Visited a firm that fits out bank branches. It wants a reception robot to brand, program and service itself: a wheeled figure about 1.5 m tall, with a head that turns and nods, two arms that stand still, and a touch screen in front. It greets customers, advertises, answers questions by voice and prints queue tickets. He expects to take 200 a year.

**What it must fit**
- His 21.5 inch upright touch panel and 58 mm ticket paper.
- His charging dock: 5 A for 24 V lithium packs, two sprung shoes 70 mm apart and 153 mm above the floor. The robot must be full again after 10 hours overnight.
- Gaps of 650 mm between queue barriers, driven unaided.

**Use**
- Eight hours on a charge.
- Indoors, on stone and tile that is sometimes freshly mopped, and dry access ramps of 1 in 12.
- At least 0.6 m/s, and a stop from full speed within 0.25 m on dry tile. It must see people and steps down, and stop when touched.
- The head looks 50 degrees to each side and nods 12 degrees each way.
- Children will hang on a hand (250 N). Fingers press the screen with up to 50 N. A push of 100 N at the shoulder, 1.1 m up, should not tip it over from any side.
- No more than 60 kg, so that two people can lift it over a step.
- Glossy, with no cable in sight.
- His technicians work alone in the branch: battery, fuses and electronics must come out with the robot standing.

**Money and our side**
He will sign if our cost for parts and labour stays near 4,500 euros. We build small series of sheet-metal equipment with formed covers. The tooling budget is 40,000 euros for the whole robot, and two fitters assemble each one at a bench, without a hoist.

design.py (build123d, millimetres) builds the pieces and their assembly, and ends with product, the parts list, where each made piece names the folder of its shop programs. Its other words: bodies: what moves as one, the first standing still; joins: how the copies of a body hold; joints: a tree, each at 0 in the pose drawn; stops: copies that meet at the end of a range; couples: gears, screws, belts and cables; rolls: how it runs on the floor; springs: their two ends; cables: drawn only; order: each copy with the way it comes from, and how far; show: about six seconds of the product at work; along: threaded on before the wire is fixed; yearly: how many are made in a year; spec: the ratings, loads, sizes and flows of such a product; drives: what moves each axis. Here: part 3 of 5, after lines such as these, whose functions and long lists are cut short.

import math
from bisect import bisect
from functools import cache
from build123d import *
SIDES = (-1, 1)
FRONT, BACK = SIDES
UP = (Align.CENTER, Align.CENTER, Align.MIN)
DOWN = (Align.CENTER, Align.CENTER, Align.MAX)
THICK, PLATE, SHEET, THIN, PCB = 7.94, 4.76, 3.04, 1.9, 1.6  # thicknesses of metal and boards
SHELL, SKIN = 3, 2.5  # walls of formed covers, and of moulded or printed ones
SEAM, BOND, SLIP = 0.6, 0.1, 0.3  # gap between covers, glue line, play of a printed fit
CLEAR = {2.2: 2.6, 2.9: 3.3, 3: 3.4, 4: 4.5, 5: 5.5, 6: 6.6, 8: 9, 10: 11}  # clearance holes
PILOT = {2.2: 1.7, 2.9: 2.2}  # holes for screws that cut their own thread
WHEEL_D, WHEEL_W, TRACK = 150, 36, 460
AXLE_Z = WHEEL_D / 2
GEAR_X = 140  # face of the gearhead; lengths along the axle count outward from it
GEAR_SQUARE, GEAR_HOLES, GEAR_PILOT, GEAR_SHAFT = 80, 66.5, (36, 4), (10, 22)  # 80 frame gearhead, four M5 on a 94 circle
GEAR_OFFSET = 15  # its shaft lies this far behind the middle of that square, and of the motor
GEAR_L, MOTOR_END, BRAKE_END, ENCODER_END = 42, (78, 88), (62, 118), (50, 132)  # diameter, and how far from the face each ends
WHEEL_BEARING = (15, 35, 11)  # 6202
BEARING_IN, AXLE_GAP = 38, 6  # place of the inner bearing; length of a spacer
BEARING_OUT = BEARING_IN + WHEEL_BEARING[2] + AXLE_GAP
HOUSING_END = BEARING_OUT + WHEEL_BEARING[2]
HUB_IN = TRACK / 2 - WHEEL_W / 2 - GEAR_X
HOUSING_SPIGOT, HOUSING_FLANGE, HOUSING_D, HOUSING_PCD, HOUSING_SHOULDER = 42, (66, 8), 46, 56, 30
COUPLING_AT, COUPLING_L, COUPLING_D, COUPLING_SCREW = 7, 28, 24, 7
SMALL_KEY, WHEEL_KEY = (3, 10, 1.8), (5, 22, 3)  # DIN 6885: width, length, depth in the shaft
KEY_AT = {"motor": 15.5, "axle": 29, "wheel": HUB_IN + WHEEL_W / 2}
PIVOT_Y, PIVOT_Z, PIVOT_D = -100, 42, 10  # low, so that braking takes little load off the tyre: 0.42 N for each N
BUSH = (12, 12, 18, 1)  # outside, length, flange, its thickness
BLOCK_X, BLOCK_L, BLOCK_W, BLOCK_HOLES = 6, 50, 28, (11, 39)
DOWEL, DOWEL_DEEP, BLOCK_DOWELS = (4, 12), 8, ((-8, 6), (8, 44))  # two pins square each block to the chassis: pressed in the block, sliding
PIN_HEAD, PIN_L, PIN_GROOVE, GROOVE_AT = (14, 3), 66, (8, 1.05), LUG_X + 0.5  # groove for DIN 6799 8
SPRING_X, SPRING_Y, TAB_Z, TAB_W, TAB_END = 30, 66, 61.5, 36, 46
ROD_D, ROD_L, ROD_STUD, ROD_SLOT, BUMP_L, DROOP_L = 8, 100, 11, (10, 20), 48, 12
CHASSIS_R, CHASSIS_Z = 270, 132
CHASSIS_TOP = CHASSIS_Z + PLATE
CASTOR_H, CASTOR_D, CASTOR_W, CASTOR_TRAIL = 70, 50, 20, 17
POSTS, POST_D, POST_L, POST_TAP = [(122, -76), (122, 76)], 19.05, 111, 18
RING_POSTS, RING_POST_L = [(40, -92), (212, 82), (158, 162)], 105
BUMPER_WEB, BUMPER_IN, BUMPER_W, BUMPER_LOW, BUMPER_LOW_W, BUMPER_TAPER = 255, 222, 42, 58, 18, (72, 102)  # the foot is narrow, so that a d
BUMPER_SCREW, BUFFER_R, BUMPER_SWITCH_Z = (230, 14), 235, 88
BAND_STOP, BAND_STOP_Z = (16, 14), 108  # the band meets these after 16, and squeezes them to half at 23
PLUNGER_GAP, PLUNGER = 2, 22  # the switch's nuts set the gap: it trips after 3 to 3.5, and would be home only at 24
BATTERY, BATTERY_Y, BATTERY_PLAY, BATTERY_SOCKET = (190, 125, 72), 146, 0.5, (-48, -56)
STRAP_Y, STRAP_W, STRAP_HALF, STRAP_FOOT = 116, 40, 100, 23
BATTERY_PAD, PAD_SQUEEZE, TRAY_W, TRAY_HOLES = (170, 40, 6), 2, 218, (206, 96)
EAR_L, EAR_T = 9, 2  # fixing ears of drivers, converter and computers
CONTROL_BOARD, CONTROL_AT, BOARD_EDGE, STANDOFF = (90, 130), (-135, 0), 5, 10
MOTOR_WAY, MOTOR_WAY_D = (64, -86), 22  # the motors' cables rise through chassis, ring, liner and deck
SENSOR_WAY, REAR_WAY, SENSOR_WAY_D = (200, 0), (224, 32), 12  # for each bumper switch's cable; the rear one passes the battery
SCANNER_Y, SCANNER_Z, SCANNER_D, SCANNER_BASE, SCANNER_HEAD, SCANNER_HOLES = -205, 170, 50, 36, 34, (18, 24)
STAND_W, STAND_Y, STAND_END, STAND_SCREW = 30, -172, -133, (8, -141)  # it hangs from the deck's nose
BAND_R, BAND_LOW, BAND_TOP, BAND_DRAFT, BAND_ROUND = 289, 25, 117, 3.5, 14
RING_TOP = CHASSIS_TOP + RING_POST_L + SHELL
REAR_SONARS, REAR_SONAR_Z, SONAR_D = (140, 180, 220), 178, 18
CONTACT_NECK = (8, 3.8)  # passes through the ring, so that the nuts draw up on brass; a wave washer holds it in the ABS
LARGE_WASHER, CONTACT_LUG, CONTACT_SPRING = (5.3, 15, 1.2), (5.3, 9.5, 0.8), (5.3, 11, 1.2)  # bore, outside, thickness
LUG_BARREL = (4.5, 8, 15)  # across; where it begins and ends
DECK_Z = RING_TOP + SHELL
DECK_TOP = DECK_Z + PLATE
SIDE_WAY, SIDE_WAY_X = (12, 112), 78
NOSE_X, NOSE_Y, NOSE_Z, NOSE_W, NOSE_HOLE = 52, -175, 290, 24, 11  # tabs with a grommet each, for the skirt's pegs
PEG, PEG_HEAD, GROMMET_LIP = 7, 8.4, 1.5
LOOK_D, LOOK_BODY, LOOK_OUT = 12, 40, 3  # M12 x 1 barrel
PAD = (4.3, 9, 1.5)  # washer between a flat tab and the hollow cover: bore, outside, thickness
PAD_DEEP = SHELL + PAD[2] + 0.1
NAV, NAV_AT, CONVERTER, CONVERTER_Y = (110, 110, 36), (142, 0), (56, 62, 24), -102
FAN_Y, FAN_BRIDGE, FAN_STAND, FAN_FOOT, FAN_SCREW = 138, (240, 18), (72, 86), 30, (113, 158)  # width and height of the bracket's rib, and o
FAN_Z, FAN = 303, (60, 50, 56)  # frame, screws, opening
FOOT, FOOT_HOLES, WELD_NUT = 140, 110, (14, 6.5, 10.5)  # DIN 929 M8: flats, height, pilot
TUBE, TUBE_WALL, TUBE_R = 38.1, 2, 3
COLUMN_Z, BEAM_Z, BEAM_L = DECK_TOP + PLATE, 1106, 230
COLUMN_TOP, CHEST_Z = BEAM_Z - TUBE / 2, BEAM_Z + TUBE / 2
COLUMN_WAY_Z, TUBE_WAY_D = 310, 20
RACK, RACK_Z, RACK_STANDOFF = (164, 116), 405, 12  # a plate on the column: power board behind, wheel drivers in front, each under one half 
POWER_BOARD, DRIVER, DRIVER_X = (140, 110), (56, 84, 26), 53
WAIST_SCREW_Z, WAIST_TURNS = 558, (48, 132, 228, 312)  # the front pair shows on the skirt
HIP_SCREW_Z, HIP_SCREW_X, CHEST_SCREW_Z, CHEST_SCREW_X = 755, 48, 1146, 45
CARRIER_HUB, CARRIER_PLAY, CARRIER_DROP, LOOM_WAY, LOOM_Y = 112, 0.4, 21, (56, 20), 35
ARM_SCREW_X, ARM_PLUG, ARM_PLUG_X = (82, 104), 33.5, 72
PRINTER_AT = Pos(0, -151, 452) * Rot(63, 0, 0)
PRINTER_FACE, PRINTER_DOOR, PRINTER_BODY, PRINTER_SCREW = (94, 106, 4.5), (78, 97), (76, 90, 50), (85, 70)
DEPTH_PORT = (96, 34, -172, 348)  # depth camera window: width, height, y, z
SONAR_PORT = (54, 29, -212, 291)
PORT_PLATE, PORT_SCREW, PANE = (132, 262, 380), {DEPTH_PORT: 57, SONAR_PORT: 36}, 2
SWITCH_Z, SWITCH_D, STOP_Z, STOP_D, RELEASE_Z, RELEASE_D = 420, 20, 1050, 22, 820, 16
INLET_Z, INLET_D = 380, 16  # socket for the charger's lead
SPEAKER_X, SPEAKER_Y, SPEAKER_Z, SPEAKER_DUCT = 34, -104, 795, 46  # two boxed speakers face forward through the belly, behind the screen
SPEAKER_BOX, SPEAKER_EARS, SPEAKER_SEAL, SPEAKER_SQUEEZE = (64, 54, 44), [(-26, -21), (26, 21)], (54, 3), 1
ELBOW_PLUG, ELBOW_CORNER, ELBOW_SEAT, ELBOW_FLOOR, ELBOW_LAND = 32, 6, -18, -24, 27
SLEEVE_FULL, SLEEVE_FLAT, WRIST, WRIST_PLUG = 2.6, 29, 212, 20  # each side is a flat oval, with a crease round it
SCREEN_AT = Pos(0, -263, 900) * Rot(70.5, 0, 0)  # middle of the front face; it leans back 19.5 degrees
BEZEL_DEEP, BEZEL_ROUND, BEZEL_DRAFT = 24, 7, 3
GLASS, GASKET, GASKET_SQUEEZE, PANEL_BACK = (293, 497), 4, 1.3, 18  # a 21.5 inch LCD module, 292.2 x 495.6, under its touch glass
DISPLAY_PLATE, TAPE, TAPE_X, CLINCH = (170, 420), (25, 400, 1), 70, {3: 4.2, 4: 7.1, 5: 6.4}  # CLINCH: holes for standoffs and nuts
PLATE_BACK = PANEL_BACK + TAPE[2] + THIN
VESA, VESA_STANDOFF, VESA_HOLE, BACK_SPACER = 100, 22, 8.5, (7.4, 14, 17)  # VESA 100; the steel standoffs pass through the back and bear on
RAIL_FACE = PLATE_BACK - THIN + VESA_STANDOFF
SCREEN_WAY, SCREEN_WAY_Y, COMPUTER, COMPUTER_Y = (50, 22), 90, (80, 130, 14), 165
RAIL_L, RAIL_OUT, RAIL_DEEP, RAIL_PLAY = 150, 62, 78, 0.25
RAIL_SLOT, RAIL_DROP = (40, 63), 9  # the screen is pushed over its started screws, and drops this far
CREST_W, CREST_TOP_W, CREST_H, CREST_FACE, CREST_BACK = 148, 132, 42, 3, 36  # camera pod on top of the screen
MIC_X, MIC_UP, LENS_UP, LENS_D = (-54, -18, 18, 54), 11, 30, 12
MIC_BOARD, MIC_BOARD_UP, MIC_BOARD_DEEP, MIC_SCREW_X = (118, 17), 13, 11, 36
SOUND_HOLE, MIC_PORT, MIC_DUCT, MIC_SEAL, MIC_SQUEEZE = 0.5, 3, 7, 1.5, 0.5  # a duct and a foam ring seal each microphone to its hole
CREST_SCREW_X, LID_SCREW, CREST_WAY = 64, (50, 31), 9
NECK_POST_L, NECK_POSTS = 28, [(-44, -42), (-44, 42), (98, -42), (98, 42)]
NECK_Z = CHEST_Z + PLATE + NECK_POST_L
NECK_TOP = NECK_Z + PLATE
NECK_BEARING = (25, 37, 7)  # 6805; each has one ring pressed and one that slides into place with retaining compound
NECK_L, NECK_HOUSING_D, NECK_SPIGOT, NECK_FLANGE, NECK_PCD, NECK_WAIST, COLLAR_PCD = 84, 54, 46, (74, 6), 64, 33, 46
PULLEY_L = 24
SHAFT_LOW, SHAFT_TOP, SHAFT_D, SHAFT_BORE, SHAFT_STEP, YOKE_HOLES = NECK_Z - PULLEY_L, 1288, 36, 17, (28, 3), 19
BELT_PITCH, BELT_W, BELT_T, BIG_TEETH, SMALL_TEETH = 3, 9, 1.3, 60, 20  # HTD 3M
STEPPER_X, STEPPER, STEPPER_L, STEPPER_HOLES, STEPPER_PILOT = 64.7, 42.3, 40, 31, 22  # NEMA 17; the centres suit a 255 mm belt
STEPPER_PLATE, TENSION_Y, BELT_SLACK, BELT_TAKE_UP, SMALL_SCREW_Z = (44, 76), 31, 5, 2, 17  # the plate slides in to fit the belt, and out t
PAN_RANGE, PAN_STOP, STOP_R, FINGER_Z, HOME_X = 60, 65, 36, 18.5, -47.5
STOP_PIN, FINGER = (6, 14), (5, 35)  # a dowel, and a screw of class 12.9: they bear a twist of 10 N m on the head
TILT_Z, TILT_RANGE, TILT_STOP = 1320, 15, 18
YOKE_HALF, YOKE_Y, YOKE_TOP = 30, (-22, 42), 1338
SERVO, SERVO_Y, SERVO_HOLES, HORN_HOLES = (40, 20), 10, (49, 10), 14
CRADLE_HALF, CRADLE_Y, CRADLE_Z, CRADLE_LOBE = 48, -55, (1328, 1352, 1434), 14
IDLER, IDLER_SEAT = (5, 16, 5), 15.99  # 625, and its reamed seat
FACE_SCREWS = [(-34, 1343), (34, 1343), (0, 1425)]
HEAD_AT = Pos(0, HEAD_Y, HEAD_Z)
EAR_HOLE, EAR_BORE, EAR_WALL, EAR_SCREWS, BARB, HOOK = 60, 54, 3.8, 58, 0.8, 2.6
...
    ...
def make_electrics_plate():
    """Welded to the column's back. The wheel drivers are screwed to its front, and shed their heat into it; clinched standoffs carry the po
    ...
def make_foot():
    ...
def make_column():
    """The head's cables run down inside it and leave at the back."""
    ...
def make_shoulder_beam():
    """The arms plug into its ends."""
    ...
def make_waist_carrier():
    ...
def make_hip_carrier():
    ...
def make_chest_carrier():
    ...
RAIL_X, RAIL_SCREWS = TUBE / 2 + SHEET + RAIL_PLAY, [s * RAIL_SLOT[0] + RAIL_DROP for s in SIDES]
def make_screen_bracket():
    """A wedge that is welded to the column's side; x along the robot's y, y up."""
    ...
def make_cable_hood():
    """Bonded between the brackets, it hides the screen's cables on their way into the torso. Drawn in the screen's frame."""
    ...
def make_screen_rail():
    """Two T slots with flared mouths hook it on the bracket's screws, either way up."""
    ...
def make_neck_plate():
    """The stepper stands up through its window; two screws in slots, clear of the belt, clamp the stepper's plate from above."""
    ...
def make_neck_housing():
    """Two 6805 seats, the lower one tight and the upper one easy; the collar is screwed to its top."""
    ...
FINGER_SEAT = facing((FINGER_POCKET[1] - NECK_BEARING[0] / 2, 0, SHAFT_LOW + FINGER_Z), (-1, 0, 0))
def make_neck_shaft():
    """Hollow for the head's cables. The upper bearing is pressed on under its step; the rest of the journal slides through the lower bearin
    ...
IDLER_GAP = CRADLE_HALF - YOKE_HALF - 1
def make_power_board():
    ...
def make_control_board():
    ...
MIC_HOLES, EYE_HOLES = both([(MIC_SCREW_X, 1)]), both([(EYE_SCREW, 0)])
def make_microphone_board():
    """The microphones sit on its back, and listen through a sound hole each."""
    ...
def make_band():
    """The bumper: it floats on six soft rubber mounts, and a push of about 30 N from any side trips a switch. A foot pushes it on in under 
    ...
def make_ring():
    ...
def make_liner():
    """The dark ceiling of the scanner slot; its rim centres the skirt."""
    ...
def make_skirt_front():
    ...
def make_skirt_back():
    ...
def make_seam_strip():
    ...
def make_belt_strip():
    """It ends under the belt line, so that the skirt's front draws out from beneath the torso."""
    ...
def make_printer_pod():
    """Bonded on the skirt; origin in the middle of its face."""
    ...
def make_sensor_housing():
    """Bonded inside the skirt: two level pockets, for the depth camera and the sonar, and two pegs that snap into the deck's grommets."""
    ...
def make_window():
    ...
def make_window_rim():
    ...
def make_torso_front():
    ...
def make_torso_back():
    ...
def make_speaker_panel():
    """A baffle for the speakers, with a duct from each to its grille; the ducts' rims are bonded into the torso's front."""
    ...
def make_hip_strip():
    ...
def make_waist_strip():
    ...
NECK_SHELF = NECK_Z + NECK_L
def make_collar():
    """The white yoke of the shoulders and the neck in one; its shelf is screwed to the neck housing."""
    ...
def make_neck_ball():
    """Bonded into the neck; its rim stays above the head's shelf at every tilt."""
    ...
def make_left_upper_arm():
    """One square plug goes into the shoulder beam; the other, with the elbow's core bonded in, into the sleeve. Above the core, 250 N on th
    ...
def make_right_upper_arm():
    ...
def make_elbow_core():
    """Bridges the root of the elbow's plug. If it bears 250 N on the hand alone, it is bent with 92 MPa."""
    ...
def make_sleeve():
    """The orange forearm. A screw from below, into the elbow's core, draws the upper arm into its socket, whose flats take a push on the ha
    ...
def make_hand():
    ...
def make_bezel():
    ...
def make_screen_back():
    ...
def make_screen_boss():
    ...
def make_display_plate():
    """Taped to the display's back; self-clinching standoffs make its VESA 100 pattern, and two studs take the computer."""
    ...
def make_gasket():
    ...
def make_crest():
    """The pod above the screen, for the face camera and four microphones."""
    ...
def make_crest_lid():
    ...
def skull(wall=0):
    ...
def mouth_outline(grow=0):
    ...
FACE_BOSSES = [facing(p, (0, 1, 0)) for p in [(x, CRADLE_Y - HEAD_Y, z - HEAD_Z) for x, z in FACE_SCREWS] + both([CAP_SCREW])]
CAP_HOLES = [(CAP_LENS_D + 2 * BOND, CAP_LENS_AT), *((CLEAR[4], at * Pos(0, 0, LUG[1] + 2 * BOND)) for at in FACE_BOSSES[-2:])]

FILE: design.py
def make_pupil():
    """Its two bosses carry the eye's board."""
    with BuildPart() as pupil:
        add(EYE_AT * rod(PUPIL_D, (0, 0, -EYE_DEEP), (0, 0, 5)) & skull(-SLIP))
        add(EYE_AT * rod(PUPIL_D + 3, (0, 0, -EYE_DEEP), (0, 0, -EYE_DEEP - 1.5)))
        add([EYE_AT * rod(6, (*p, -EYE_DEEP), (*p, -EYE_BOARD_DEEP)) for p in EYE_HOLES])
        holes(PILOT[2.2], [EYE_AT * facing((*p, -EYE_BOARD_DEEP), (0, 0, -1)) for p in EYE_HOLES], 7)
    return pupil.part


MOUTH_LED = facing((0, MOUTH_BACK, MOUTH_Z - sum(MOUTH_SAG) / 2), (0, -1, 0))


def make_mouth():
    with BuildPart() as mouth:
        add(prism(Plane.XZ, mouth_outline(), -MOUTH_BACK, 150) & skull())
        add(prism(Plane.XZ, mouth_outline(2.5), -MOUTH_BACK, 150) & skull(SKIN + BOND))
        cut(MOUTH_LED * rod(5 + BOND, (0, 0, 0), (0, 0, 9)))
    return mouth.part


# ================================================================ bought parts
CAP_HEADS = {3: 5.5, 4: 7, 5: 8.5, 6: 10, 8: 13, 10: 16}
FLANGE = (9.4, 0.8)  # of an ISO 7380-2 M4
PAN_HEADS = {("ISO7380", 4): (7.6, 2.2), ("ISO7380-2", 4): (7.2, 2.2), ("ISO7380", 5): (9.5, 2.75), ("ISO7045", 3): (5.6, 2.4), ("TAPPING", 2.2): (4.2, 1.8), ("TAPPING", 2.9): (5.5, 2.4)}
NUTS = {"ISO4032 M3": (3, 5.5, 2.4), "ISO4032 M5": (5, 8, 4.7), "ISO4032 M6": (6, 10, 5.2), "ISO4035 M8x1": (8, 13, 4), "ISO4035 M12x1": (12, 18, 6), "ISO10511 M4": (4, 7, 5)}


def hexagon(flats, low, high):
    with BuildPart() as part:
        with BuildSketch(Plane.XY.offset(low)):
            RegularPolygon(flats / 2, 6, major_radius=False)
        extrude(amount=high - low)
    return part.part


def ring(bore, outside, low, high):
    return turned([(bore / 2, low), (outside / 2, low), (outside / 2, high), (bore / 2, high)])


def size_of(standard):
    return [float(v) for v in standard.split()[1].lstrip("M").split("x")]


@cache
def standard_part(standard):
    """Screws, nuts and inserts to their standard sizes."""
    kind = standard.split()[0]
    if standard in NUTS:
        d, flats, high = NUTS[standard]
        return hexagon(flats, 0, high) - rod(d, (0, 0, 0), (0, 0, high))
    d, length = size_of(standard)
    if kind == "INSERT":
        return ring(d, d + 1, -length, 0)
    tip = (0.3, 0.8 * d) if kind == "TAPPING" else (0.38 * d, 0.12 * d)
    shank = [(0, -length), (tip[0], -length), (d / 2, tip[1] - length), (d / 2, 0)]
    if kind == "ISO4026":
        return turned(shank + [(0, 0)]) - hexagon(d / 2, -d / 2, 0)
    if kind == "ISO4762":
        r = CAP_HEADS[d] / 2
        return turned(shank + [(r, 0), (r, 0.9 * d), (r - 0.1 * d, d), (0, d)]) - hexagon(0.8 * d, 0.45 * d, d)
    wide, high = PAN_HEADS[kind, d]
    rim = [(FLANGE[0] / 2, 0), (FLANGE[0] / 2, FLANGE[1]), (wide / 2, FLANGE[1])] if kind == "ISO7380-2" else [(wide / 2, 0), (wide / 2, 0.2 * high)]
    head = turned(shank + rim + [(0.43 * wide, 0.55 * high), (0.25 * wide, high), (0, high)])
    return head - hexagon(0.55 * d, 0.35 * high, high)


def thread(d, start, end, male=False, pitch=None):
    return {"male": male, "d": d, "pitch": pitch or PITCH[d], "from": list(start), "to": list(end)}


def tapped(d, places, z0, z1):
    return [thread(d, (*p, z0), (*p, z1)) for p in places]


def bearing_rings(size, split):
    bore, outside, wide = size
    r, big, c = bore / 2, outside / 2, 0.3
    return (turned([(r + c, 0), (split / 2, 0), (split / 2, wide), (r + c, wide), (r, wide - c), (r, c)]),
            turned([(split / 2 + 0.2, 0), (big - c, 0), (big, c), (big, wide - c), (big - c, wide), (split / 2 + 0.2, wide)]))


def hex_spacer(d, flats, length, stud):
    with BuildPart() as spacer:
        add([hexagon(flats, 0, length), rod(d, (0, 0, 0), (0, 0, -stud))])
        holes(d, [(0, 0, length)], 2 * d)
    return spacer.part


def spacer_threads(d, length, stud):
    return [thread(d, (0, 0, 0), (0, 0, -stud), True), thread(d, (0, 0, length), (0, 0, length - 2 * d))]


def make_gearmotor():
    """Gearhead, motor, spring-applied brake and encoder; origin on the output shaft, at the gearhead's face."""
    with BuildPart() as motor:
        add(prism(Plane.XY, oblong(GEAR_SQUARE, GEAR_SQUARE, (0, GEAR_OFFSET), 7), -GEAR_L, 0))
        add([rod(d, (0, GEAR_OFFSET, -GEAR_L), (0, GEAR_OFFSET, -end)) for d, end in (MOTOR_END, BRAKE_END, ENCODER_END)])
        Cylinder(GEAR_PILOT[0] / 2 - 0.02, GEAR_PILOT[1], align=UP)
        holes(GEAR_SHAFT[0] + 0.1, [(0, 0, GEAR_PILOT[1])], 26)
        holes(5, GEAR_SCREWS, 14)
    return motor.part


def make_gearmotor_shaft():
    return rod(GEAR_SHAFT[0] - 0.02, (0, 0, -21.9), (0, 0, GEAR_SHAFT[1])) - keyseat(SMALL_KEY, KEY_AT["motor"], GEAR_SHAFT[0])


def make_key(key, shaft):
    w, length, deep = key
    return prism(Plane.YZ, oblong(w, length), shaft / 2 - deep, shaft / 2 - deep + w)


RIM_D = 122


def make_wheel_hub():
    r, bore = RIM_D / 2, WHEEL_BEARING[0] / 2 + 0.01
    with BuildPart() as hub:
        add(turned([(bore, 0), (15, 0), (17, 14), (r - 6, 14), (r - 4, 0), (r, 0), (r, WHEEL_W), (r - 4, WHEEL_W), (r - 6, 22), (17, 22), (15, WHEEL_W), (bore, WHEEL_W)]))
        cut(keyway(WHEEL_KEY, WHEEL_BEARING[0], WHEEL_W))
        holes(22, [polar(36, 60 * k) for k in range(6)])
    return hub.part


def make_tyre():
    with BuildPart() as tyre:
        add(ring(RIM_D, WHEEL_D, 0, WHEEL_W))
        fillet([e for e in tyre.edges().filter_by(GeomType.CIRCLE) if e.radius > RIM_D / 2 + 1], 5)
        cut(*[ring(WHEEL_D - 4, WHEEL_D + 1, z - 1, z + 1) for z in (WHEEL_W / 3, 2 * WHEEL_W / 3)])
    return tyre.part


CROWN = (CASTOR_H - 14, CASTOR_H - 6)  # heights of the fork's swivel head


def make_castor_stem():
    """Origin on the floor, under the stem."""
    low, top = CROWN[0] - 0.1, CROWN[1] + 0.1
    return turned([(0, low - 3), (9, low - 3), (9, low), (5, low), (5, top), (16, top), (16, CASTOR_H), (5, CASTOR_H), (5, CASTOR_H + 15), (0, CASTOR_H + 15)])


def make_castor_fork():
    hub, inner, top = (CASTOR_TRAIL, CASTOR_D / 2), CASTOR_W / 2 + 1, sum(CROWN) / 2
    with BuildPart() as fork:
        add(ring(10.2, 42, *CROWN))
        for s in SIDES:
            add(prism(Plane.YZ.offset(s * (inner + 1.25)), rounded([(-15, top), (-13, top - 14), (hub[0] - 4, hub[1] - 9), (hub[0] + 10, hub[1] - 4), (15, top)], 3), -1.25, 1.25))
        add(rod(8, (-inner - 4, *hub), (inner + 4, *hub)))
    return fork.part


def make_castor_wheel():
    with BuildPart() as wheel:
        add(ring(8.1, CASTOR_D, -CASTOR_W / 2, CASTOR_W / 2))
        fillet([e for e in wheel.edges().filter_by(GeomType.CIRCLE) if e.radius > 10], 5)
    return wheel.part


def make_shoulder_screw():
    return turned([(0, -ROD_L - 5.5), (6.5, -ROD_L - 5.5), (6.5, -ROD_L), (ROD_D / 2, -ROD_L), (ROD_D / 2, 0), (3, 0), (3, ROD_STUD), (0, ROD_STUD)]) - hexagon(4, -ROD_L - 5.5, -ROD_L - 2)


def make_bush():
    seat, length, flange, thick = BUSH
    bore, outside = PIVOT_D / 2 + 0.01, seat / 2 + 0.02  # r7 in an H7 seat
    return turned([(bore, thick - length), (outside, thick - length), (outside, 0), (flange / 2, 0), (flange / 2, thick), (bore, thick)])


def make_grommet(hole, t):
    """Its groove takes a sheet of thickness t, whose underside is z = 0."""
    r, bore, lip = hole / 2, hole / 2 - 2, GROMMET_LIP
    return turned([(bore, -lip), (r + 0.5, -lip), (r + 1.2, 0), (r, 0), (r, t), (r + 1.2, t), (r + 0.5, t + lip), (bore, t + lip)])


def make_edging(way):
    """Grommet strip round a slot in plate, whose underside is z = 0."""
    slot = lambda grow, low, high: prism(Plane.XY, oblong(way[0] + 2 * grow, way[1] + 2 * grow), low, high)
    with BuildPart() as strip:
        add([slot(0, 0, PLATE), slot(1.2, -1, 0), slot(1.2, PLATE, PLATE + 1)])
        cut(slot(-1.2, -1, PLATE + 1))
    return strip.part


def make_weld_nut():
    flats, high, pilot = WELD_NUT
    with BuildPart() as nut:
        add([hexagon(flats, 0, high), rod(pilot, (0, 0, 0), (0, 0, -0.9))])
        holes(8, [(0, 0)])
    return nut.part


def make_clinch_nut():
    r = CLINCH[5] / 2
    return turned([(2.5, -0.9), (r, -0.9), (r, 0), (4.35, 0), (4.35, 2), (2.5, 2)])


def make_cable_bush():
    r = SHAFT_BORE / 2 + 0.2
    return turned([(r - 1.2, -8), (r - 0.5, -8), (r, -7), (r, 0), (r + 1.5, 0), (r + 1.5, 1.5), (r - 0.2, 1.5), (r - 1.2, 0.5)])


def make_clip():
    return ring(PIN_GROOVE[0], 16, 0, 1) - Solid.extrude(Face(Wire.make_polygon([(0, 0), (9, -4), (9, 4)])), (0, 0, 1))


BUFFER_H, BUFFER_STUD = BUMPER_LOW - BAND_LOW - SHELL, 10


def make_buffer():
    return turned([(2, 0), (7.5, 0), (7.5, BUFFER_H), (2, BUFFER_H), (2, BUFFER_H + BUFFER_STUD), (0, BUFFER_H + BUFFER_STUD), (0, 6), (2, 6)])


BARREL_L, DROP_OUT = 30, 10  # its length; how far a drop sensor stands under the chassis, clear of the band's top
BAND_INSIDE = BAND_R - (BAND_TOP - BUMPER_SWITCH_Z) * math.tan(math.radians(BAND_DRAFT)) - SHELL
SWITCH_BARREL = {"out": BAND_INSIDE - PLUNGER_GAP - PLUNGER - BUMPER_WEB + PLATE, "length": 38}


def barrel_sensor(out, plunger=0, d=BARREL, length=BARREL_L):
    """A threaded barrel whose face looks along -z."""
    r, end = d / 2, length - out
    nose = [(0, -out - plunger), (2, -out - plunger), (2, -out)] if plunger else [(0, -out)]
    return turned(nose + [(r, -out), (r, end - 3), (2.5, end - 3), (2.5, end), (0, end)])


def barrel_thread(out, d=BARREL, length=BARREL_L):
    return [thread(d, (0, 0, length - out - 3), (0, 0, -out), True, FINE)]


LOOK_BARREL = {"out": PLATE + LOOK_OUT, "d": LOOK_D, "length": LOOK_BODY}


def make_lug():
    """A ring terminal, with its crimp barrel along +y."""
    (bore, outside, t), (d, start, end) = CONTACT_LUG, LUG_BARREL
    with BuildPart() as lug:
        Cylinder(outside / 2, t, align=UP)
        add([block((-1.5, 1.5), (0, start + 1), (0, t)), rod(d, (0, start, d / 2 - 0.1), (0, end, d / 2 - 0.1))])
        Hole(bore / 2)
    return lug.part


def washer(size):
    return ring(*size[:2], 0, size[2])


def socket():
    """A keyed socket; z out of its mouth, origin on its floor."""
    return block((-4, 4), (-4, 4), (-1, 5)) - block((-3, 3), (-3, 3), (0, 5)) - block((-1, 1), (0, 4), (1, 5))


def on_lid(size, **places):
    return {name: Pos(x, side * (size[1] / 2 - 6), size[2]) for name, (x, side) in places.items()}


DRIVER_SOCKETS = on_lid(DRIVER, supply=(0, BACK), bus=(-18, BACK), motor=(12, FRONT), encoder=(-12, FRONT))
CONVERTER_SOCKETS = on_lid(CONVERTER, supply=(0, FRONT), out=(0, BACK))
NAV_SOCKETS = on_lid(NAV, printer=(-45, FRONT), depth=(-33, FRONT), screen=(-21, FRONT), cap=(-45, BACK), control=(-33, BACK), supply=(-21, BACK), scanner=(-9, BACK))
LOOM_X = {"right speaker": -13.5, "supply": -4.5, "network": 4.5, "left speaker": 13.5}  # the screen's four cables, side by side
COMPUTER_SOCKETS = {name: COMPUTER_AT.inverse() * facing((x, COMPUTER_Y + s * COMPUTER[0] / 2, -PLATE_BACK - 7), (0, s, 0))
                    for s, row in ((-1, LOOM_X), (1, {"microphones": 4.5, "camera": -4.5, "display": -45})) for name, x in row.items()}
DISPLAY_SOCKET = facing((-100, COMPUTER_Y + 30, -PANEL_BACK - 3.9), (0, 1, 0))


def boxed(size, screw, fins, sockets):
    """A cased unit with a fixing ear at each end."""
    w, length, h = size
    with BuildPart() as unit:
        add([prism(Plane.XY, oblong(w, length, radius=3), 0, h), prism(Plane.XY, oblong(w / 2, length + 2 * EAR_L + 2, radius=3), 0, EAR_T)])
        holes(CLEAR[screw], ears(size))
        with Locations((0, 0, h)), GridLocations(w / (fins + 1), 0, fins, 1):
            Box(w / (fins + 1) / 2, length - 24, 3, align=DOWN, mode=Mode.SUBTRACT)
        add([at * socket() for at in sockets.values()])
    return unit.part


def make_battery():
    """With an XT60 socket and a webbing handle on top."""
    top = BATTERY[2]
    with BuildPart() as battery:
        Box(*BATTERY, align=UP)
        fillet(battery.edges(), 2)
        add([Pos(*BATTERY_SOCKET, top) * Box(16, 8, 6, align=UP), block((-55, 55), (5, 25), (top, top + 14))])
        cut(Pos(*BATTERY_SOCKET, top) * Box(14, 6, 6, align=UP), block((-53, 53), (5, 25), (top, top + 12)))
    return battery.part


def make_scanner():
    r, base, top = SCANNER_D / 2, SCANNER_BASE, SCANNER_BASE + SCANNER_HEAD
    with BuildPart() as scanner:
        add(turned([(0, 0), (r, 0), (r, base), (r - 1, base), (r, base + 6), (r, top - 3), (r - 3, top), (0, top)]))
        holes(3, [(*p, 6) for p in corners(*SCANNER_HOLES)], 6)
    return scanner.part


def make_rear_sonar():
    r = SONAR_D / 2
    return turned([(0, -18), (r - 1, -18), (r, -12), (r, 0), (r + 2, 0), (r + 1.5, 1.5), (0, 1.5)])


def port_unit(port, body):
    """A sensor behind a port of the skirt, with two ears; z out through the port, origin at its window."""
    x = PORT_SCREW[port]
    with BuildPart() as unit:
        add([body, prism(Plane.XY, oblong(2 * x + 9, 10), -12 - EAR_T, -12)])
        holes(CLEAR[2.9], both([(x, 0)]))
    return unit.part


def make_depth_camera():
    return port_unit(DEPTH_PORT, prism(Plane.XY, oblong(90, 25), -30, -2 * SKIN - BOND))


def make_front_sonar():
    body = prism(Plane.XY, oblong(SONAR_PORT[0] - 2 * SLIP, SONAR_PORT[1] - 2 * SLIP), -20, 0)
    return port_unit(SONAR_PORT, body.cut(*[Pos(s * 12, 0) * ring(14, 17, -1, 0) for s in SIDES]))


def make_printer():
    """Its door carries the paper slot and the latch."""
    w, h, t = PRINTER_FACE
    with BuildPart() as printer:
        add([prism(Plane.XY, oblong(w, h, radius=3), 0, t), prism(Plane.XY, oblong(*PRINTER_BODY[:2], radius=2), -PRINTER_BODY[2], 0)])
        cut(prism(Plane.XY, oblong(60, 2.5, (0, 27)), t - 8, t), prism(Plane.XY, oblong(18, 4, (-24, 43)), t - 2, t))
        cut(prism(Plane.XY, oblong(*PRINTER_DOOR, radius=3), t - 1, t) - prism(Plane.XY, oblong(*(v - 2 for v in PRINTER_DOOR), radius=2), t - 1, t))
        holes(3, [(*p, t - 0.6) for p in corners(*PRINTER_SCREW)], t)
    return printer.part


def make_speaker():
    """In a closed box, with an ear in two of its corners; it sounds along +z, through a cloth."""
    with BuildPart() as speaker:
        add(prism(Plane.XY, oblong(*SPEAKER_BOX[:2], radius=4), -SPEAKER_BOX[2], 0))
        with Locations(*[(*p, -EAR_T) for p in SPEAKER_EARS]):
            Box(13, 13, SPEAKER_BOX[2], align=DOWN, mode=Mode.SUBTRACT)
        holes(SPEAKER_DUCT - 2, [(0, 0)], 1)
        holes(CLEAR[2.9], SPEAKER_EARS)
    return speaker.part


def make_fan():
    frame, pitch, opening = FAN
    with BuildPart() as fan:
        add(prism(Plane.XY, oblong(frame, frame, radius=5), 0, 15))
        cut(ring(24, opening, 0, 15))
        add([Rot(0, 0, 360 * k / 7) * Pos(20, 0, 7.5) * Rot(50, 0, 0) * block((-9, 9), (-0.6, 0.6), (-7, 7)) for k in range(7)])
        holes(CLEAR[3], corners(pitch, pitch))
    return fan.part


def make_stop_button():
    r = STOP_D / 2
    return turned([(0, -42), (r - 1, -42), (r - 1, -12), (r, -12), (r, 0), (14, 0), (14, 5), (9, 6), (9, 14), (20, 14), (20, 20), (15, 25), (0, 27)])


def make_release_button():
    r = RELEASE_D / 2
    return turned([(0, -24), (r - 1, -24), (r - 1, -12), (r, -12), (r, 0), (9.5, 0), (9, 2), (6, 2), (6, 4), (0, 4)])


def make_inlet():
    """Its three contacts lie sunk in a keyed insert."""
    r = INLET_D / 2
    with BuildPart() as inlet:
        add(turned([(0, -16), (r - 2, -16), (r - 2, -10), (r, -10), (r, 0), (r + 2, 0), (r + 2, 1.5), (r, 1.5), (r, 6), (r - 1.5, 6), (r - 1.5, -2), (0, -2)]))
        holes(2, [(*polar(3.2, a), -2) for a in (0, 120, 240)], 5)
    return inlet.part


def make_main_switch():
    r = SWITCH_D / 2
    with BuildPart() as switch:
        add(turned([(0, -24), (r - 1, -24), (r - 1, -10), (r, -10), (r, 0), (12, 0), (11.5, 2), (0, 2)]))
        add(Pos(0, 0, 1) * Rot(10, 0, 0) * rod(16, (0, 0, -1), (0, 0, 3)))
    return switch.part


GLASS_Z = GASKET_SQUEEZE - SHELL - GASKET


def make_display():
    with BuildPart() as display:
        add(prism(Plane.XY, oblong(*GLASS, radius=3), -PANEL_BACK, GLASS_Z))
        add(DISPLAY_SOCKET * socket())
    return display.part


def barrel_camera(d, length):
    r = d / 2
    return turned([(0, -length), (r, -length), (r, 0), (r - 1.5, 0), (r - 2.5, -1), (0, -0.6)])


def make_stepper():
    with BuildPart() as motor:
        Box(STEPPER, STEPPER, STEPPER_L, align=DOWN)
        chamfer(motor.edges().filter_by(Axis.Z), 4)
        Cylinder(STEPPER_PILOT / 2, 2, align=UP)
        holes(5.1, [(0, 0, 2)], 32)
        holes(3, corners(STEPPER_HOLES, STEPPER_HOLES), 4.5)
    return motor.part


def make_stepper_shaft():
    return rod(5, (0, 0, -29.9), (0, 0, 24)) - block((2, 3), (-3, 3), (4, 24))


def pulley_r(teeth):
    return teeth * BELT_PITCH / math.pi / 2 - 0.38


def pulley(teeth, bore, hub, length):
    """Flanged, with its hub on top."""
    r = pulley_r(teeth)
    with BuildPart() as part:
        with BuildSketch(Plane.XY.offset(1.5)):
            Circle(r)
            with PolarLocations(r - 0.35, teeth):
                Circle(0.9, mode=Mode.SUBTRACT)
        extrude(amount=BELT_W + 2)
        add([rod(2 * r + 5, (0, 0, z), (0, 0, z + 1.5)) for z in (0, BELT_W + 3.5)] + [rod(hub, (0, 0, BELT_W + 5), (0, 0, length))])
        Hole(bore / 2)
    return part.part


PULLEY_SCREWS = [facing((*polar(NECK_BEARING[0] / 2, a), FINGER_Z), (*polar(1, a), 0)) for a in (270, 0)]  # at the tips: the finger, the set screw


def make_big_pulley():
    with BuildPart() as part:
        add([pulley(BIG_TEETH, NECK_BEARING[0] + 0.02, 40, PULLEY_L - 1), ring(NECK_BEARING[0] + 0.02, SHAFT_STEP[0], PULLEY_L - 1, PULLEY_L)])
        cut(*[at * rod(FINGER[0], (0, 0, -1), (0, 0, 9)) for at in PULLEY_SCREWS])
    return part.part


def make_small_pulley():
    return pulley(SMALL_TEETH, 5.02, 15, PULLEY_L - 2) - rod(3, (0, 0, SMALL_SCREW_Z), (9, 0, SMALL_SCREW_Z))


def belt_outline(grow):
    big, small = pulley_r(BIG_TEETH) + grow, pulley_r(SMALL_TEETH) + grow
    c = (big - small) / STEPPER_X
    s = math.sqrt(1 - c * c)
    with BuildSketch() as outline:
        with BuildLine():
            first = ThreePointArc((big * c, big * s), (-big, 0), (big * c, -big * s))
            second = ThreePointArc((STEPPER_X + small * c, -small * s), (STEPPER_X + small, 0), (STEPPER_X + small * c, small * s))
            Line(first @ 1, second @ 0)
            Line(second @ 1, first @ 0)
        make_face()
    return outline.face()


def make_belt():
    return prism(Plane.XY, belt_outline(BELT_T), 0, BELT_W) - prism(Plane.XY, belt_outline(0), 0, BELT_W)


def make_servo():
    """z along its output, from the middle of the yoke."""
    with BuildPart() as servo:
        add([prism(Plane.XY, oblong(*SERVO, (SERVO_Y, 0), 1), 2, 41), prism(Plane.XY, oblong(56, SERVO[1] - 1, (SERVO_Y, 0), 1), YOKE_HALF, YOKE_HALF + 2.5), rod(13, (0, 0, 41), (0, 0, 43))])
        holes(6.1, [(0, 0, 43)], 8)
        holes(CLEAR[3], [(y, z - TILT_Z) for y, z in SERVO_SCREWS])
    return servo.part


HORN_SCREWS = [(0, s * HORN_HOLES / 2) for s in SIDES]


def make_horn():
    with BuildPart() as horn:
        add(turned([(0, 35.1), (3, 35.1), (3, 43.5), (10.5, 43.5), (10.5, CRADLE_HALF), (0, CRADLE_HALF)]))
        holes(3, HORN_SCREWS)
    return horn.part


def make_led():
    with BuildPart() as led:
        add([turned([(0, 0), (2.9, 0), (2.9, 1), (2.5, 1), (2.5, 6.1), (0, 6.1)]), block((-1.5, 1.5), (-0.25, 0.25), (-4, 0))])
        with Locations((0, 0, 6.1)):
            Sphere(2.49)
    return led.part


# ================================================================ fasteners: the standard part, and where each copy bears
def on_top(places, z):
    return [Pos(*p, z) for p in places]


def from_below(places, z):
    return [facing((*p, z), (0, 0, -1)) for p in places]


def within(frames, places):
    return [frame * at for frame in frames for at in places]


def port_at(port):
    return Plane((0, *port[2:]), x_dir=(1, 0, 0), z_dir=(0, -1, 0)).location


EYE_BOARDS = [HEAD_AT * at * EYE_AT * Pos(0, 0, -EYE_BOARD_DEEP - PCB) for at in EYES]
MIC_BOARD_AT = SCREEN_AT * Pos(0, CREST_Y + MIC_BOARD_UP, -MIC_BOARD_DEEP) * Rot(0, 180, 0)
PULLEY_AT, SMALL_PULLEY_AT = Pos(0, 0, SHAFT_LOW), Pos(STEPPER_X, 0, SHAFT_LOW)
TABS = [("Deck-1", at) for at in TAIL_SCREWS] + [("Waist carrier-1", at) for at in WAIST_SCREWS] + [
    (name, at) for name, screws in (("Hip carrier-1", HIP_SCREWS), ("Chest carrier-1", CHEST_SCREWS)) for side in SIDES for at in screws[side]]
SLEEVES, ELBOW_SEATS = [at * AHEAD for at in FOREARMS], within(FOREARMS, from_below([(0, 0)], ELBOW_FLOOR))
SWITCH_SEATS = within(BUMPERS, [facing((BUMPER_WEB - PLATE, 0, BUMPER_SWITCH_Z), (-1, 0, 0))])
DROP_SEATS, HOME_SEAT = on_top(DROPS, CHASSIS_Z), Pos(HOME_X, 0, NECK_TOP)
CONTACT_SEATS = within(CONTACT_PLACES, [Pos(0, 0, -CONTACT_NECK[1]) * Rot(0, 180, 0)])  # on the neck's end: z inward, y up
LUG_Z = LARGE_WASHER[2] + NUTS["ISO4032 M5"][2]
RAIL_SEATS = [SCREEN_AT * facing((s * (RAIL_X + SHEET), up, -RAIL_SLOT[1]), (s, 0, 0)) for s in SIDES for up in RAIL_SCREWS]
STANDOFF_SEATS, STUD_SEATS = (within([SCREEN_AT], from_below(places, THIN - PLATE_BACK)) for places in (corners(VESA, VESA), COMPUTER_HOLES))
STUD_L = 8
EAR_SEATS = within([HEAD_AT * at for at in EARS], on_top(corners(EAR_SCREWS, EAR_SCREWS), 0))
CONTROL_Z = DECK_TOP + STANDOFF
# Set screws, and screws and plain nuts in metal on the chassis, the drives, the neck, the elbows, the fan and the screen's rails, are set with medium thread locker
FASTENERS = {
    "Gearhead screw": ("ISO4762 M5x16", within(MOTORS, on_top(GEAR_SCREWS, PLATE))),
    "Housing screw": ("ISO4762 M4x12", within(AXLES, on_top(HOUSING_HOLES, PLATE + HOUSING_FLANGE[1]))),
    "Coupling screw": ("ISO4026 M4x6", within(AXLES, [facing((-GEAR_SHAFT[0] / 2 - 5.99, 0, COUPLING_AT + COUPLING_SCREW), (-1, 0, 0))])),
    "Wheel screw": ("ISO4762 M6x16", within(AXLES, [Pos(0, 0, HUB_IN + WHEEL_W + 2)])),
    "Block screw": ("ISO4762 M6x16", on_top(BLOCK_SCREWS, CHASSIS_TOP)),
    "Rod nut": ("ISO4032 M6", on_top(RODS, CHASSIS_TOP)),
    "Leg screw": ("ISO4762 M10x20", on_top(CASTORS, CHASSIS_TOP)),
    "Post screw": ("ISO4762 M6x20", from_below(both(POSTS), CHASSIS_Z) + on_top(both(POSTS), DECK_TOP)),
    "Bumper screw": ("ISO7380 M4x10", within(BUMPERS, from_below(BUMPER_HOLES, CHASSIS_Z - PLATE))),
    "Mount nut": ("ISO10511 M4", within(BUMPERS, [Pos(BUFFER_R, 0, BUMPER_LOW + PLATE)])),
    "Sensor nut": ("ISO4035 M8x1", within(SWITCH_SEATS, [Location(), *from_below([(0, 0)], -PLATE)]) + from_below(DROPS, CHASSIS_Z) + [HOME_SEAT]),
    "Step sensor nut": ("ISO4035 M12x1", LOOK_SEATS),
    "Tray screw": ("ISO7380 M4x16", from_below(TRAY_SCREWS, CHASSIS_Z - THICK)),
    "Band screw": ("ISO7380 M4x8", within(BUMPERS, from_below([(BUFFER_R, 0)], BAND_LOW))),
    "Foot screw": ("ISO7380 M4x6", on_top(STRAP_HOLES + both([FAN_SCREW]), DECK_TOP + THIN)),
    "Stand screw": ("ISO7380 M4x8", on_top(both([STAND_SCREW]), DECK_TOP + SHEET)),
    "Unit screw": ("ISO7380 M4x6", within(DRIVERS, on_top(ears(DRIVER), EAR_T)) + on_top(CONVERTER_HOLES + ears(NAV, NAV_AT), DECK_TOP + EAR_T)),
    "Scanner screw": ("ISO7045 M3x8", within([Pos(0, SCANNER_Y)], from_below(corners(*SCANNER_HOLES), SCANNER_Z - SHEET))),
    "Board screw": ("ISO4762 M3x6", within([POWER_AT], on_top(POWER_HOLES, PCB)) + on_top(CONTROL_POSTS, CONTROL_Z + PCB)),
    "Contact nut": ("ISO4032 M5", [at * Pos(0, 0, z) for z in (LARGE_WASHER[2], LUG_Z + CONTACT_LUG[2] + CONTACT_SPRING[2]) for at in CONTACT_SEATS]),
    "Ring screw": ("ISO7380 M4x12", on_top(both(RING_POSTS), DECK_Z)),

    "Column screw": ("ISO4762 M8x16", on_top(corners(FOOT_HOLES, FOOT_HOLES), COLUMN_Z)),
    "Speaker screw": ("TAPPING 2.9x9.5", within([BAFFLE_AT], from_below(SPEAKER_HOLES, -SPEAKER_GAP - EAR_T))),
    "Fan screw": ("ISO7045 M3x20", within([FAN_AT], on_top(FAN_HOLES, 15))),
    "Panel nut": ("ISO4032 M3", within([FAN_AT], from_below(FAN_HOLES, -THIN))),
    "Printer screw": ("ISO7045 M3x6", within([PRINTER_AT], from_below(corners(*PRINTER_SCREW), -SKIN))),
    "Sensor screw": ("TAPPING 2.9x9.5", [port_at(port) * at for port, x in PORT_SCREW.items() for at in from_below(both([(x, 0)]), -12 - EAR_T)]),
    "Skirt screw": ("ISO7380-2 M4x10", WAIST_SCREWS[::3] + WAIST_SCREWS[1:3] + TAIL_SCREWS),
    "Torso screw": ("ISO7380-2 M4x10", [at for side in SIDES for at in HIP_SCREWS[side] + CHEST_SCREWS[side]]),
    "Computer nut": ("ISO4032 M3", within(STUD_SEATS, [Pos(0, 0, THIN + EAR_T)])),
    "VESA screw": ("ISO7380 M4x12", within([SCREEN_AT], from_below(corners(VESA, VESA), -RAIL_FACE - SHEET))),
    "Back screw": ("TAPPING 2.9x13", within([SCREEN_AT], from_below(SCREEN_BOSSES, -BEZEL_DEEP))),
    "Rail screw": ("ISO7380 M5x12", RAIL_SEATS),
    "Crest screw": ("TAPPING 2.9x9.5", within([SCREEN_AT * CREST_SEAT], from_below(both([(CREST_SCREW_X, 0)]), -SHELL))),
    "Microphone screw": ("TAPPING 2.2x6.5", within([MIC_BOARD_AT], on_top(MIC_HOLES, PCB))),
    "Lid screw": ("TAPPING 2.9x9.5", within([SCREEN_AT * Pos(0, CREST_Y)], from_below(both([LID_SCREW]), -CREST_BACK))),
    "Arm insert": ("INSERT M5x6", [facing((x, ARM_PLUG / 2, z), (0, 1, 0)) for x, z in ARM_SEATS]),
    "Arm screw": ("ISO7380 M5x8", [facing((x, TUBE / 2, z), (0, 1, 0)) for x, z in ARM_SEATS]),
    "Elbow screw": ("ISO7380 M5x16", within(ELBOW_SEATS, [Pos(0, 0, LARGE_WASHER[2])])),
    "Neck plate screw": ("ISO7380 M4x10", on_top(NECK_POSTS, NECK_TOP)),
    "Neck housing screw": ("ISO4762 M4x10", on_top(NECK_HOLES, NECK_TOP + NECK_FLANGE[1])),
    "Stepper screw": ("ISO4762 M3x8", from_below(STEPPER_SCREWS, NECK_Z - PLATE)),
    "Tension screw": ("ISO4762 M4x10", on_top(TENSION_SCREWS, NECK_TOP)),
    "Stop finger": ("ISO4762 M5x35", [FINGER_SEAT * Pos(0, 0, FINGER[1])]),
    "Big pulley screw": ("ISO4026 M5x8", [PULLEY_AT * PULLEY_SCREWS[1] * Pos(0, 0, 8)]),
    "Small pulley screw": ("ISO4026 M3x5", [SMALL_PULLEY_AT * facing((7, 0, SMALL_SCREW_Z), (1, 0, 0))]),
    "Collar screw": ("ISO4762 M3x10", on_top(COLLAR_HOLES, NECK_SHELF + SHELL)),
    "Yoke screw": ("ISO4762 M3x10", on_top(corners(YOKE_HOLES, YOKE_HOLES), SHAFT_TOP + SHEET)),
    "Servo screw": ("ISO7045 M3x6", [facing((YOKE_HALF + 2.5, *p), (1, 0, 0)) for p in SERVO_SCREWS]),
    "Horn screw": ("ISO4762 M3x6", within(TILT[1:], on_top(HORN_SCREWS, CRADLE_HALF + SHEET))),
    "Idler screw": ("ISO4762 M5x30", [TILT[0] * Pos(0, 0, YOKE_HALF + IDLER_GAP + IDLER[2])]),
    "Face insert": ("INSERT M4x6", within([HEAD_AT], FACE_BOSSES)),
    "Face screw": ("ISO7380 M4x8", [facing((x, CRADLE_Y + SHEET, z), (0, 1, 0)) for x, z in FACE_SCREWS]),
    "Cap screw": ("ISO7380 M4x8", [HEAD_AT * at for _, at in CAP_HOLES[1:]]),
    "Eye screw": ("TAPPING 2.2x6.5", within(EYE_BOARDS, from_below(EYE_HOLES, 0))),
    "Ear insert": ("INSERT M3x4", EAR_SEATS),
    "Ear screw": ("ISO7045 M3x6", within(EAR_SEATS, [Pos(0, 0, SKIN)])),
}


def fitted(name):
    standard, places = FASTENERS[name]
    return copies(standard_part(standard), places)


def copies(shape, places):
    return [at * shape for at in places]


if __name__ == "__main__":
    HERE = Location()
    wheel_rings, neck_rings, idler_rings = bearing_rings(WHEEL_BEARING, 21.4), bearing_rings(NECK_BEARING, 28.8), bearing_rings(IDLER, 8.5)
    wheel_bearings = within(AXLES, on_top([(0, 0)], BEARING_IN) + on_top([(0, 0)], BEARING_OUT))
    neck_bearings = [Pos(0, 0, NECK_Z), Pos(0, 0, NECK_Z + NECK_L - NECK_BEARING[2])]
    idler_at, stepper_at = TILT[0] * Pos(0, 0, YOKE_HALF + IDLER_GAP), Pos(STEPPER_X, 0, NECK_Z) * Rot(180, 0, 0)
    along = lambda frames, *zs: within(frames, [Pos(0, 0, z) for z in zs])
    assembly = Compound(children=[
        # chassis and running gear
        Pos(0, 0, CHASSIS_Z) * make_chassis(),  # Chassis-1
        Pos(-GEAR_X, 0, AXLE_Z) * make_right_swing_arm(),  # Right swing arm-1
        Pos(GEAR_X, 0, AXLE_Z) * make_left_swing_arm(),  # Left swing arm-1
        *copies(make_gearmotor(), MOTORS),  # Gearmotor
        *copies(make_gearmotor_shaft(), AXLES),  # Gearmotor shaft
        *copies(make_key(SMALL_KEY, GEAR_SHAFT[0]), along(AXLES, KEY_AT["motor"], KEY_AT["axle"])),  # Coupling key
        *copies(make_coupling(), along(AXLES, COUPLING_AT)),  # Coupling
        *copies(make_bearing_housing(), AXLES),  # Bearing housing
        *copies(wheel_rings[0], wheel_bearings),  # Wheel bearing inner
        *copies(wheel_rings[1], wheel_bearings),  # Wheel bearing outer
        *copies(make_axle(), AXLES),  # Axle
        *copies(make_axle_spacer(), along(AXLES, BEARING_OUT - AXLE_GAP, HOUSING_END)),  # Axle spacer
        *copies(make_key(WHEEL_KEY, WHEEL_BEARING[0]), along(AXLES, KEY_AT["wheel"])),  # Wheel key
        *copies(make_wheel_hub(), along(AXLES, HUB_IN)),  # Wheel hub
        *copies(make_tyre(), along(AXLES, HUB_IN)),  # Tyre
        *copies(ring(CLEAR[6], 22, 0, 2), along(AXLES, HUB_IN + WHEEL_W)),  # Wheel washer
        *copies(make_pivot_block(), along(PIVOTS, BLOCK_X)),  # Pivot block
        *copies(rod(DOWEL[0], (0, 0, 0), (0, 0, DOWEL[1])), on_top(DOWELS, CHASSIS_Z - DOWEL_DEEP)),  # Block dowel
        *copies(make_bush(), within(PIVOTS, from_below([(0, 0)], BLOCK_X) + on_top([(0, 0)], BLOCK_X + BLOCK_L))),  # Pivot bush
        *copies(make_pivot_pin(), PIVOTS),  # Pivot pin
        *copies(make_clip(), along(PIVOTS, GROOVE_AT + 0.02)),  # Pin clip
        *copies(make_spring(), on_top(RODS, TAB_Z + PLATE)),  # Spring
        *copies(make_shoulder_screw(), on_top(RODS, CHASSIS_Z)),  # Spring rod
        *copies(ring(ROD_D - 0.3, 14, -BUMP_L, 0), on_top(RODS, CHASSIS_Z)),  # Bump stop
        *copies(ring(ROD_D - 0.3, 22, 0, DROOP_L), on_top(RODS, CHASSIS_Z - ROD_L)),  # Droop stop
        *copies(make_castor_leg(), on_top(CASTORS, CASTOR_H)),  # Castor leg
        *copies(make_castor_stem(), on_top(CASTORS, 0)),  # Castor stem
        *copies(make_castor_fork(), on_top(CASTORS, 0)),  # Castor fork
        *copies(make_castor_wheel(), [facing((x, y + CASTOR_TRAIL, CASTOR_D / 2), (1, 0, 0)) for x, y in CASTORS]),  # Castor wheel
        *copies(make_grommet(MOTOR_WAY_D, PLATE), on_top(both([MOTOR_WAY]), CHASSIS_Z) + on_top(both([MOTOR_WAY]), DECK_Z)),  # Motor grommet
        *copies(make_grommet(SENSOR_WAY_D, PLATE), on_top(SENSOR_WAYS, CHASSIS_Z)),  # Sensor grommet
        # bumper
        *copies(make_bumper_bracket(), BUMPERS),  # Bumper bracket
        *copies(make_buffer(), within(BUMPERS, [Pos(BUFFER_R, 0, BAND_LOW + SHELL)])),  # Rubber mount
        *copies(rod(BAND_STOP[0], (BUMPER_WEB, 0, BAND_STOP_Z), (BUMPER_WEB + BAND_STOP[1], 0, BAND_STOP_Z)), BUMPERS),  # Band stop
        *copies(barrel_sensor(plunger=PLUNGER, **SWITCH_BARREL), SWITCH_SEATS),  # Bumper switch
        *copies(barrel_sensor(DROP_OUT), DROP_SEATS),  # Drop sensor
        HERE * make_band(),  # Bumper band-1
        # on the chassis
        Pos(0, BATTERY_Y, CHASSIS_Z) * make_battery(),  # Battery-1
        Pos(0, BATTERY_Y, CHASSIS_Z - THICK) * make_battery_tray(),  # Battery tray-1
        *copies(make_post(), on_top(both(POSTS), CHASSIS_TOP)),  # Post
        *copies(hex_spacer(4, 8, RING_POST_L, 6), on_top(both(RING_POSTS), CHASSIS_TOP)),  # Ring spacer
        HERE * make_ring(),  # Base ring-1
        *copies(make_rear_sonar(), SONAR_PLACES),  # Rear sonar
        *copies(ring(SONAR_D, SONAR_D + 5, -4, 0), along(SONAR_PLACES, -SHELL - 0.3)),  # Rear sonar nut
        *copies(make_contact(), CONTACT_PLACES),  # Charging contact
        *copies(ring(8.4, 16, 0, 0.5), along(CONTACT_SEATS, -0.5)),  # Contact wave washer
        *copies(washer(LARGE_WASHER), CONTACT_SEATS),  # Contact washer
        *copies(make_lug(), along(CONTACT_SEATS, LUG_Z)),  # Contact lug
        *copies(washer(CONTACT_SPRING), along(CONTACT_SEATS, LUG_Z + CONTACT_LUG[2])),  # Contact lock washer
        Pos(0, 0, RING_TOP) * make_liner(),  # Slot liner-1
        # deck and mast
        HERE * make_deck(),  # Deck-1
        *copies(make_weld_nut(), from_below(corners(FOOT_HOLES, FOOT_HOLES), DECK_Z)),  # Weld nut
        *copies(make_edging(SIDE_WAY), on_top(both([(SIDE_WAY_X, 0)]), DECK_Z)),  # Side grommet
        *copies(make_grommet(NOSE_HOLE, PLATE), NOSE_SEATS),  # Nose grommet
        *copies(barrel_sensor(**LOOK_BARREL), LOOK_SEATS),  # Step sensor
        HERE * make_scanner_stand(),  # Scanner stand-1
        Pos(0, SCANNER_Y, SCANNER_Z) * make_scanner(),  # Laser scanner-1
        Pos(0, STRAP_Y, DECK_TOP + THIN) * Rot(0, 180, 0) * make_battery_strap(),  # Battery strap-1
        Pos(0, STRAP_Y, BAY_TOP) * Box(*BATTERY_PAD, align=DOWN),  # Battery pad-1
        CONVERTER_AT * boxed(CONVERTER, 4, 7, CONVERTER_SOCKETS),  # Converter-1
        *copies(hex_spacer(3, 5.5, STANDOFF, 4.5), on_top(CONTROL_POSTS, DECK_TOP)),  # Board spacer
        Pos(*CONTROL_AT, CONTROL_Z) * make_control_board(),  # Control board-1
        Pos(*NAV_AT, DECK_TOP) * boxed(NAV, 4, 12, NAV_SOCKETS),  # Navigation computer-1
        HERE * make_fan_bracket(),  # Fan bracket-1
        FAN_AT * make_fan(),  # Fan-1
        Pos(0, 0, DECK_TOP) * make_foot(),  # Column foot-1
        HERE * make_column(),  # Column-1
        Pos(0, 0, BEAM_Z) * make_shoulder_beam(),  # Shoulder beam-1
        HERE * make_waist_carrier(),  # Waist carrier-1
        HERE * make_hip_carrier(),  # Hip carrier-1
        HERE * make_chest_carrier(),  # Chest carrier-1
        RACK_AT * make_electrics_plate(),  # Electrics plate-1
        *copies(ring(3, CLINCH[3], 0, RACK_STANDOFF), within([RACK_AT], on_top(POWER_HOLES, 0))),  # Board standoff
        POWER_AT * make_power_board(),  # Power board-1
        *copies(boxed(DRIVER, 4, 6, DRIVER_SOCKETS), DRIVERS),  # Wheel driver
        *copies(make_screen_bracket(), [Plane.YZ.offset(x).location for x in (-TUBE / 2 - SHEET, TUBE / 2)]),  # Screen bracket
        SCREEN_AT * make_cable_hood(),  # Cable hood-1
        *copies(make_clinch_nut(), within(RAIL_SEATS, from_below([(0, 0)], -2 * SHEET - RAIL_PLAY))),  # Rail nut
        facing((0, TUBE / 2 - TUBE_WALL, COLUMN_WAY_Z), (0, 1, 0)) * make_grommet(TUBE_WAY_D, TUBE_WALL),  # Column grommet-1
        *copies(make_edging(LOOM_WAY), [Pos(0, s * LOOM_Y, z - CARRIER_DROP) for z in (WAIST_SCREW_Z, HIP_SCREW_Z) for s in SIDES]),  # Loom grommet
        *copies(ring(*PAD[:2], 0, PAD[2]), along([at for _, at in TABS], -PAD_DEEP)),  # Cover washer
        # skirt
        HERE * make_skirt_front(),  # Skirt front-1
        HERE * make_skirt_back(),  # Skirt back-1
        *copies(make_seam_strip(), [Rot(0, 0, 180), HERE]),  # Seam strip
        *copies(make_belt_strip(), [Rot(0, 0, 180), HERE]),  # Belt strip
        PRINTER_AT * make_printer_pod(),  # Printer pod-1
        PRINTER_AT * make_printer(),  # Printer-1
        HERE * make_sensor_housing(),  # Sensor housing-1
        port_at(DEPTH_PORT) * Pos(0, 0, -PANE) * make_window(),  # Camera window-1
        port_at(DEPTH_PORT) * make_window_rim(),  # Window rim-1
        port_at(DEPTH_PORT) * make_depth_camera(),  # Depth camera-1
        port_at(SONAR_PORT) * make_front_sonar(),  # Front sonar-1
        SWITCH_AT * Pos(0, 0, 0.2) * make_main_switch(),  # Main switch-1
        SWITCH_AT * Pos(0, 0, -SHELL - 0.6) * ring(SWITCH_D, SWITCH_D + 5, -4, 0),  # Main switch nut-1
        INLET_AT * Pos(0, 0, 0.1) * make_inlet(),  # Charging socket-1
        INLET_AT * Pos(0, 0, -SHELL - 0.4) * ring(INLET_D, INLET_D + 5, -4, 0),  # Charging socket nut-1
        # torso and arms
        HERE * make_torso_front(),  # Torso front-1
        HERE * make_torso_back(),  # Torso back-1
        *copies(make_hip_strip(), [Rot(0, 0, 180), HERE]),  # Hip strip
        *copies(make_waist_strip(), [Rot(0, 0, 180), HERE]),  # Waist strip
        HERE * make_speaker_panel(),  # Speaker panel-1
        *copies(ring(SPEAKER_DUCT, SPEAKER_SEAL[0], -SPEAKER_SEAL[1], 0), within([BAFFLE_AT], on_top(SPEAKERS, 0))),  # Speaker seal
        *copies(make_speaker(), within([BAFFLE_AT], on_top(SPEAKERS, -SPEAKER_GAP))),  # Speaker
        RELEASE_AT * make_release_button(),  # Release button-1
        RELEASE_AT * Pos(0, 0, -SHELL - 0.5) * ring(RELEASE_D, RELEASE_D + 5, -4, 0),  # Release button nut-1
        STOP_AT * make_stop_button(),  # Stop button-1
        STOP_AT * Pos(0, 0, -SHELL - 0.7) * ring(STOP_D, STOP_D + 5, -5, 0),  # Stop button nut-1
        HERE * make_collar(),  # Collar-1
        HERE * make_neck_ball(),  # Neck ball-1
        HERE * make_right_upper_arm(),  # Right upper arm-1
        HERE * make_left_upper_arm(),  # Left upper arm-1
        *copies(make_elbow_core(), along(FOREARMS, ELBOW_SEAT)),  # Elbow core
        *copies(make_sleeve(), SLEEVES),  # Forearm
        *copies(washer(LARGE_WASHER), ELBOW_SEATS),  # Elbow washer
        *copies(make_hand(), along(SLEEVES, WRIST)),  # Hand
        # screen
        SCREEN_AT * make_bezel(),  # Screen bezel-1
        *copies(make_screen_boss(), within([SCREEN_AT], on_top(SCREEN_BOSSES, SHELL - BEZEL_DEEP))),  # Screen boss
        SCREEN_AT * Pos(0, 0, -SHELL - GASKET) * make_gasket(),  # Display gasket-1
        SCREEN_AT * make_display(),  # Display-1
        *copies(Box(*TAPE, align=DOWN), within([SCREEN_AT], on_top(both([(TAPE_X, 0)]), -PANEL_BACK))),  # Display tape
        SCREEN_AT * Pos(0, 0, -PLATE_BACK) * make_display_plate(),  # Display plate-1
        *copies(ring(4, CLINCH[4], 0, VESA_STANDOFF), STANDOFF_SEATS),  # VESA standoff
        *copies(washer(BACK_SPACER), along(STANDOFF_SEATS, THIN)),  # Back spacer
        *copies(rod(3, (0, 0, 0), (0, 0, STUD_L)), STUD_SEATS),  # Computer stud

        SCREEN_AT * COMPUTER_AT * boxed(COMPUTER, 3, 7, COMPUTER_SOCKETS),  # Screen computer-1
        SCREEN_AT * make_screen_back(),  # Screen back-1
        *copies(make_screen_rail(), [SCREEN_AT * Rot(0, 0, 180), SCREEN_AT]),  # Screen rail
        SCREEN_AT * make_crest(),  # Camera pod-1
        SCREEN_AT * make_crest_lid(),  # Camera pod lid-1
        MIC_BOARD_AT * make_microphone_board(),  # Microphone board-1
        *copies(ring(MIC_PORT, MIC_DUCT, 0, MIC_SEAL), [SCREEN_AT * Pos(x, CREST_Y + MIC_UP, -MIC_BOARD_DEEP) for x in MIC_X]),  # Microphone seal
        SCREEN_AT * Pos(0, CREST_Y + LENS_UP, -CREST_FACE) * barrel_camera(LENS_D, 18),  # Face camera-1
        # neck
        *copies(hex_spacer(4, 7, NECK_POST_L, 6), on_top(NECK_POSTS, CHEST_Z + PLATE)),  # Neck spacer
        Pos(0, 0, NECK_Z) * make_neck_plate(),  # Neck plate-1
        Pos(0, 0, NECK_Z) * make_neck_housing(),  # Neck housing-1
        *copies(neck_rings[0], neck_bearings),  # Neck bearing inner
        *copies(neck_rings[1], neck_bearings),  # Neck bearing outer
        HERE * make_neck_shaft(),  # Neck shaft-1
        PULLEY_AT * make_big_pulley(),  # Big pulley-1
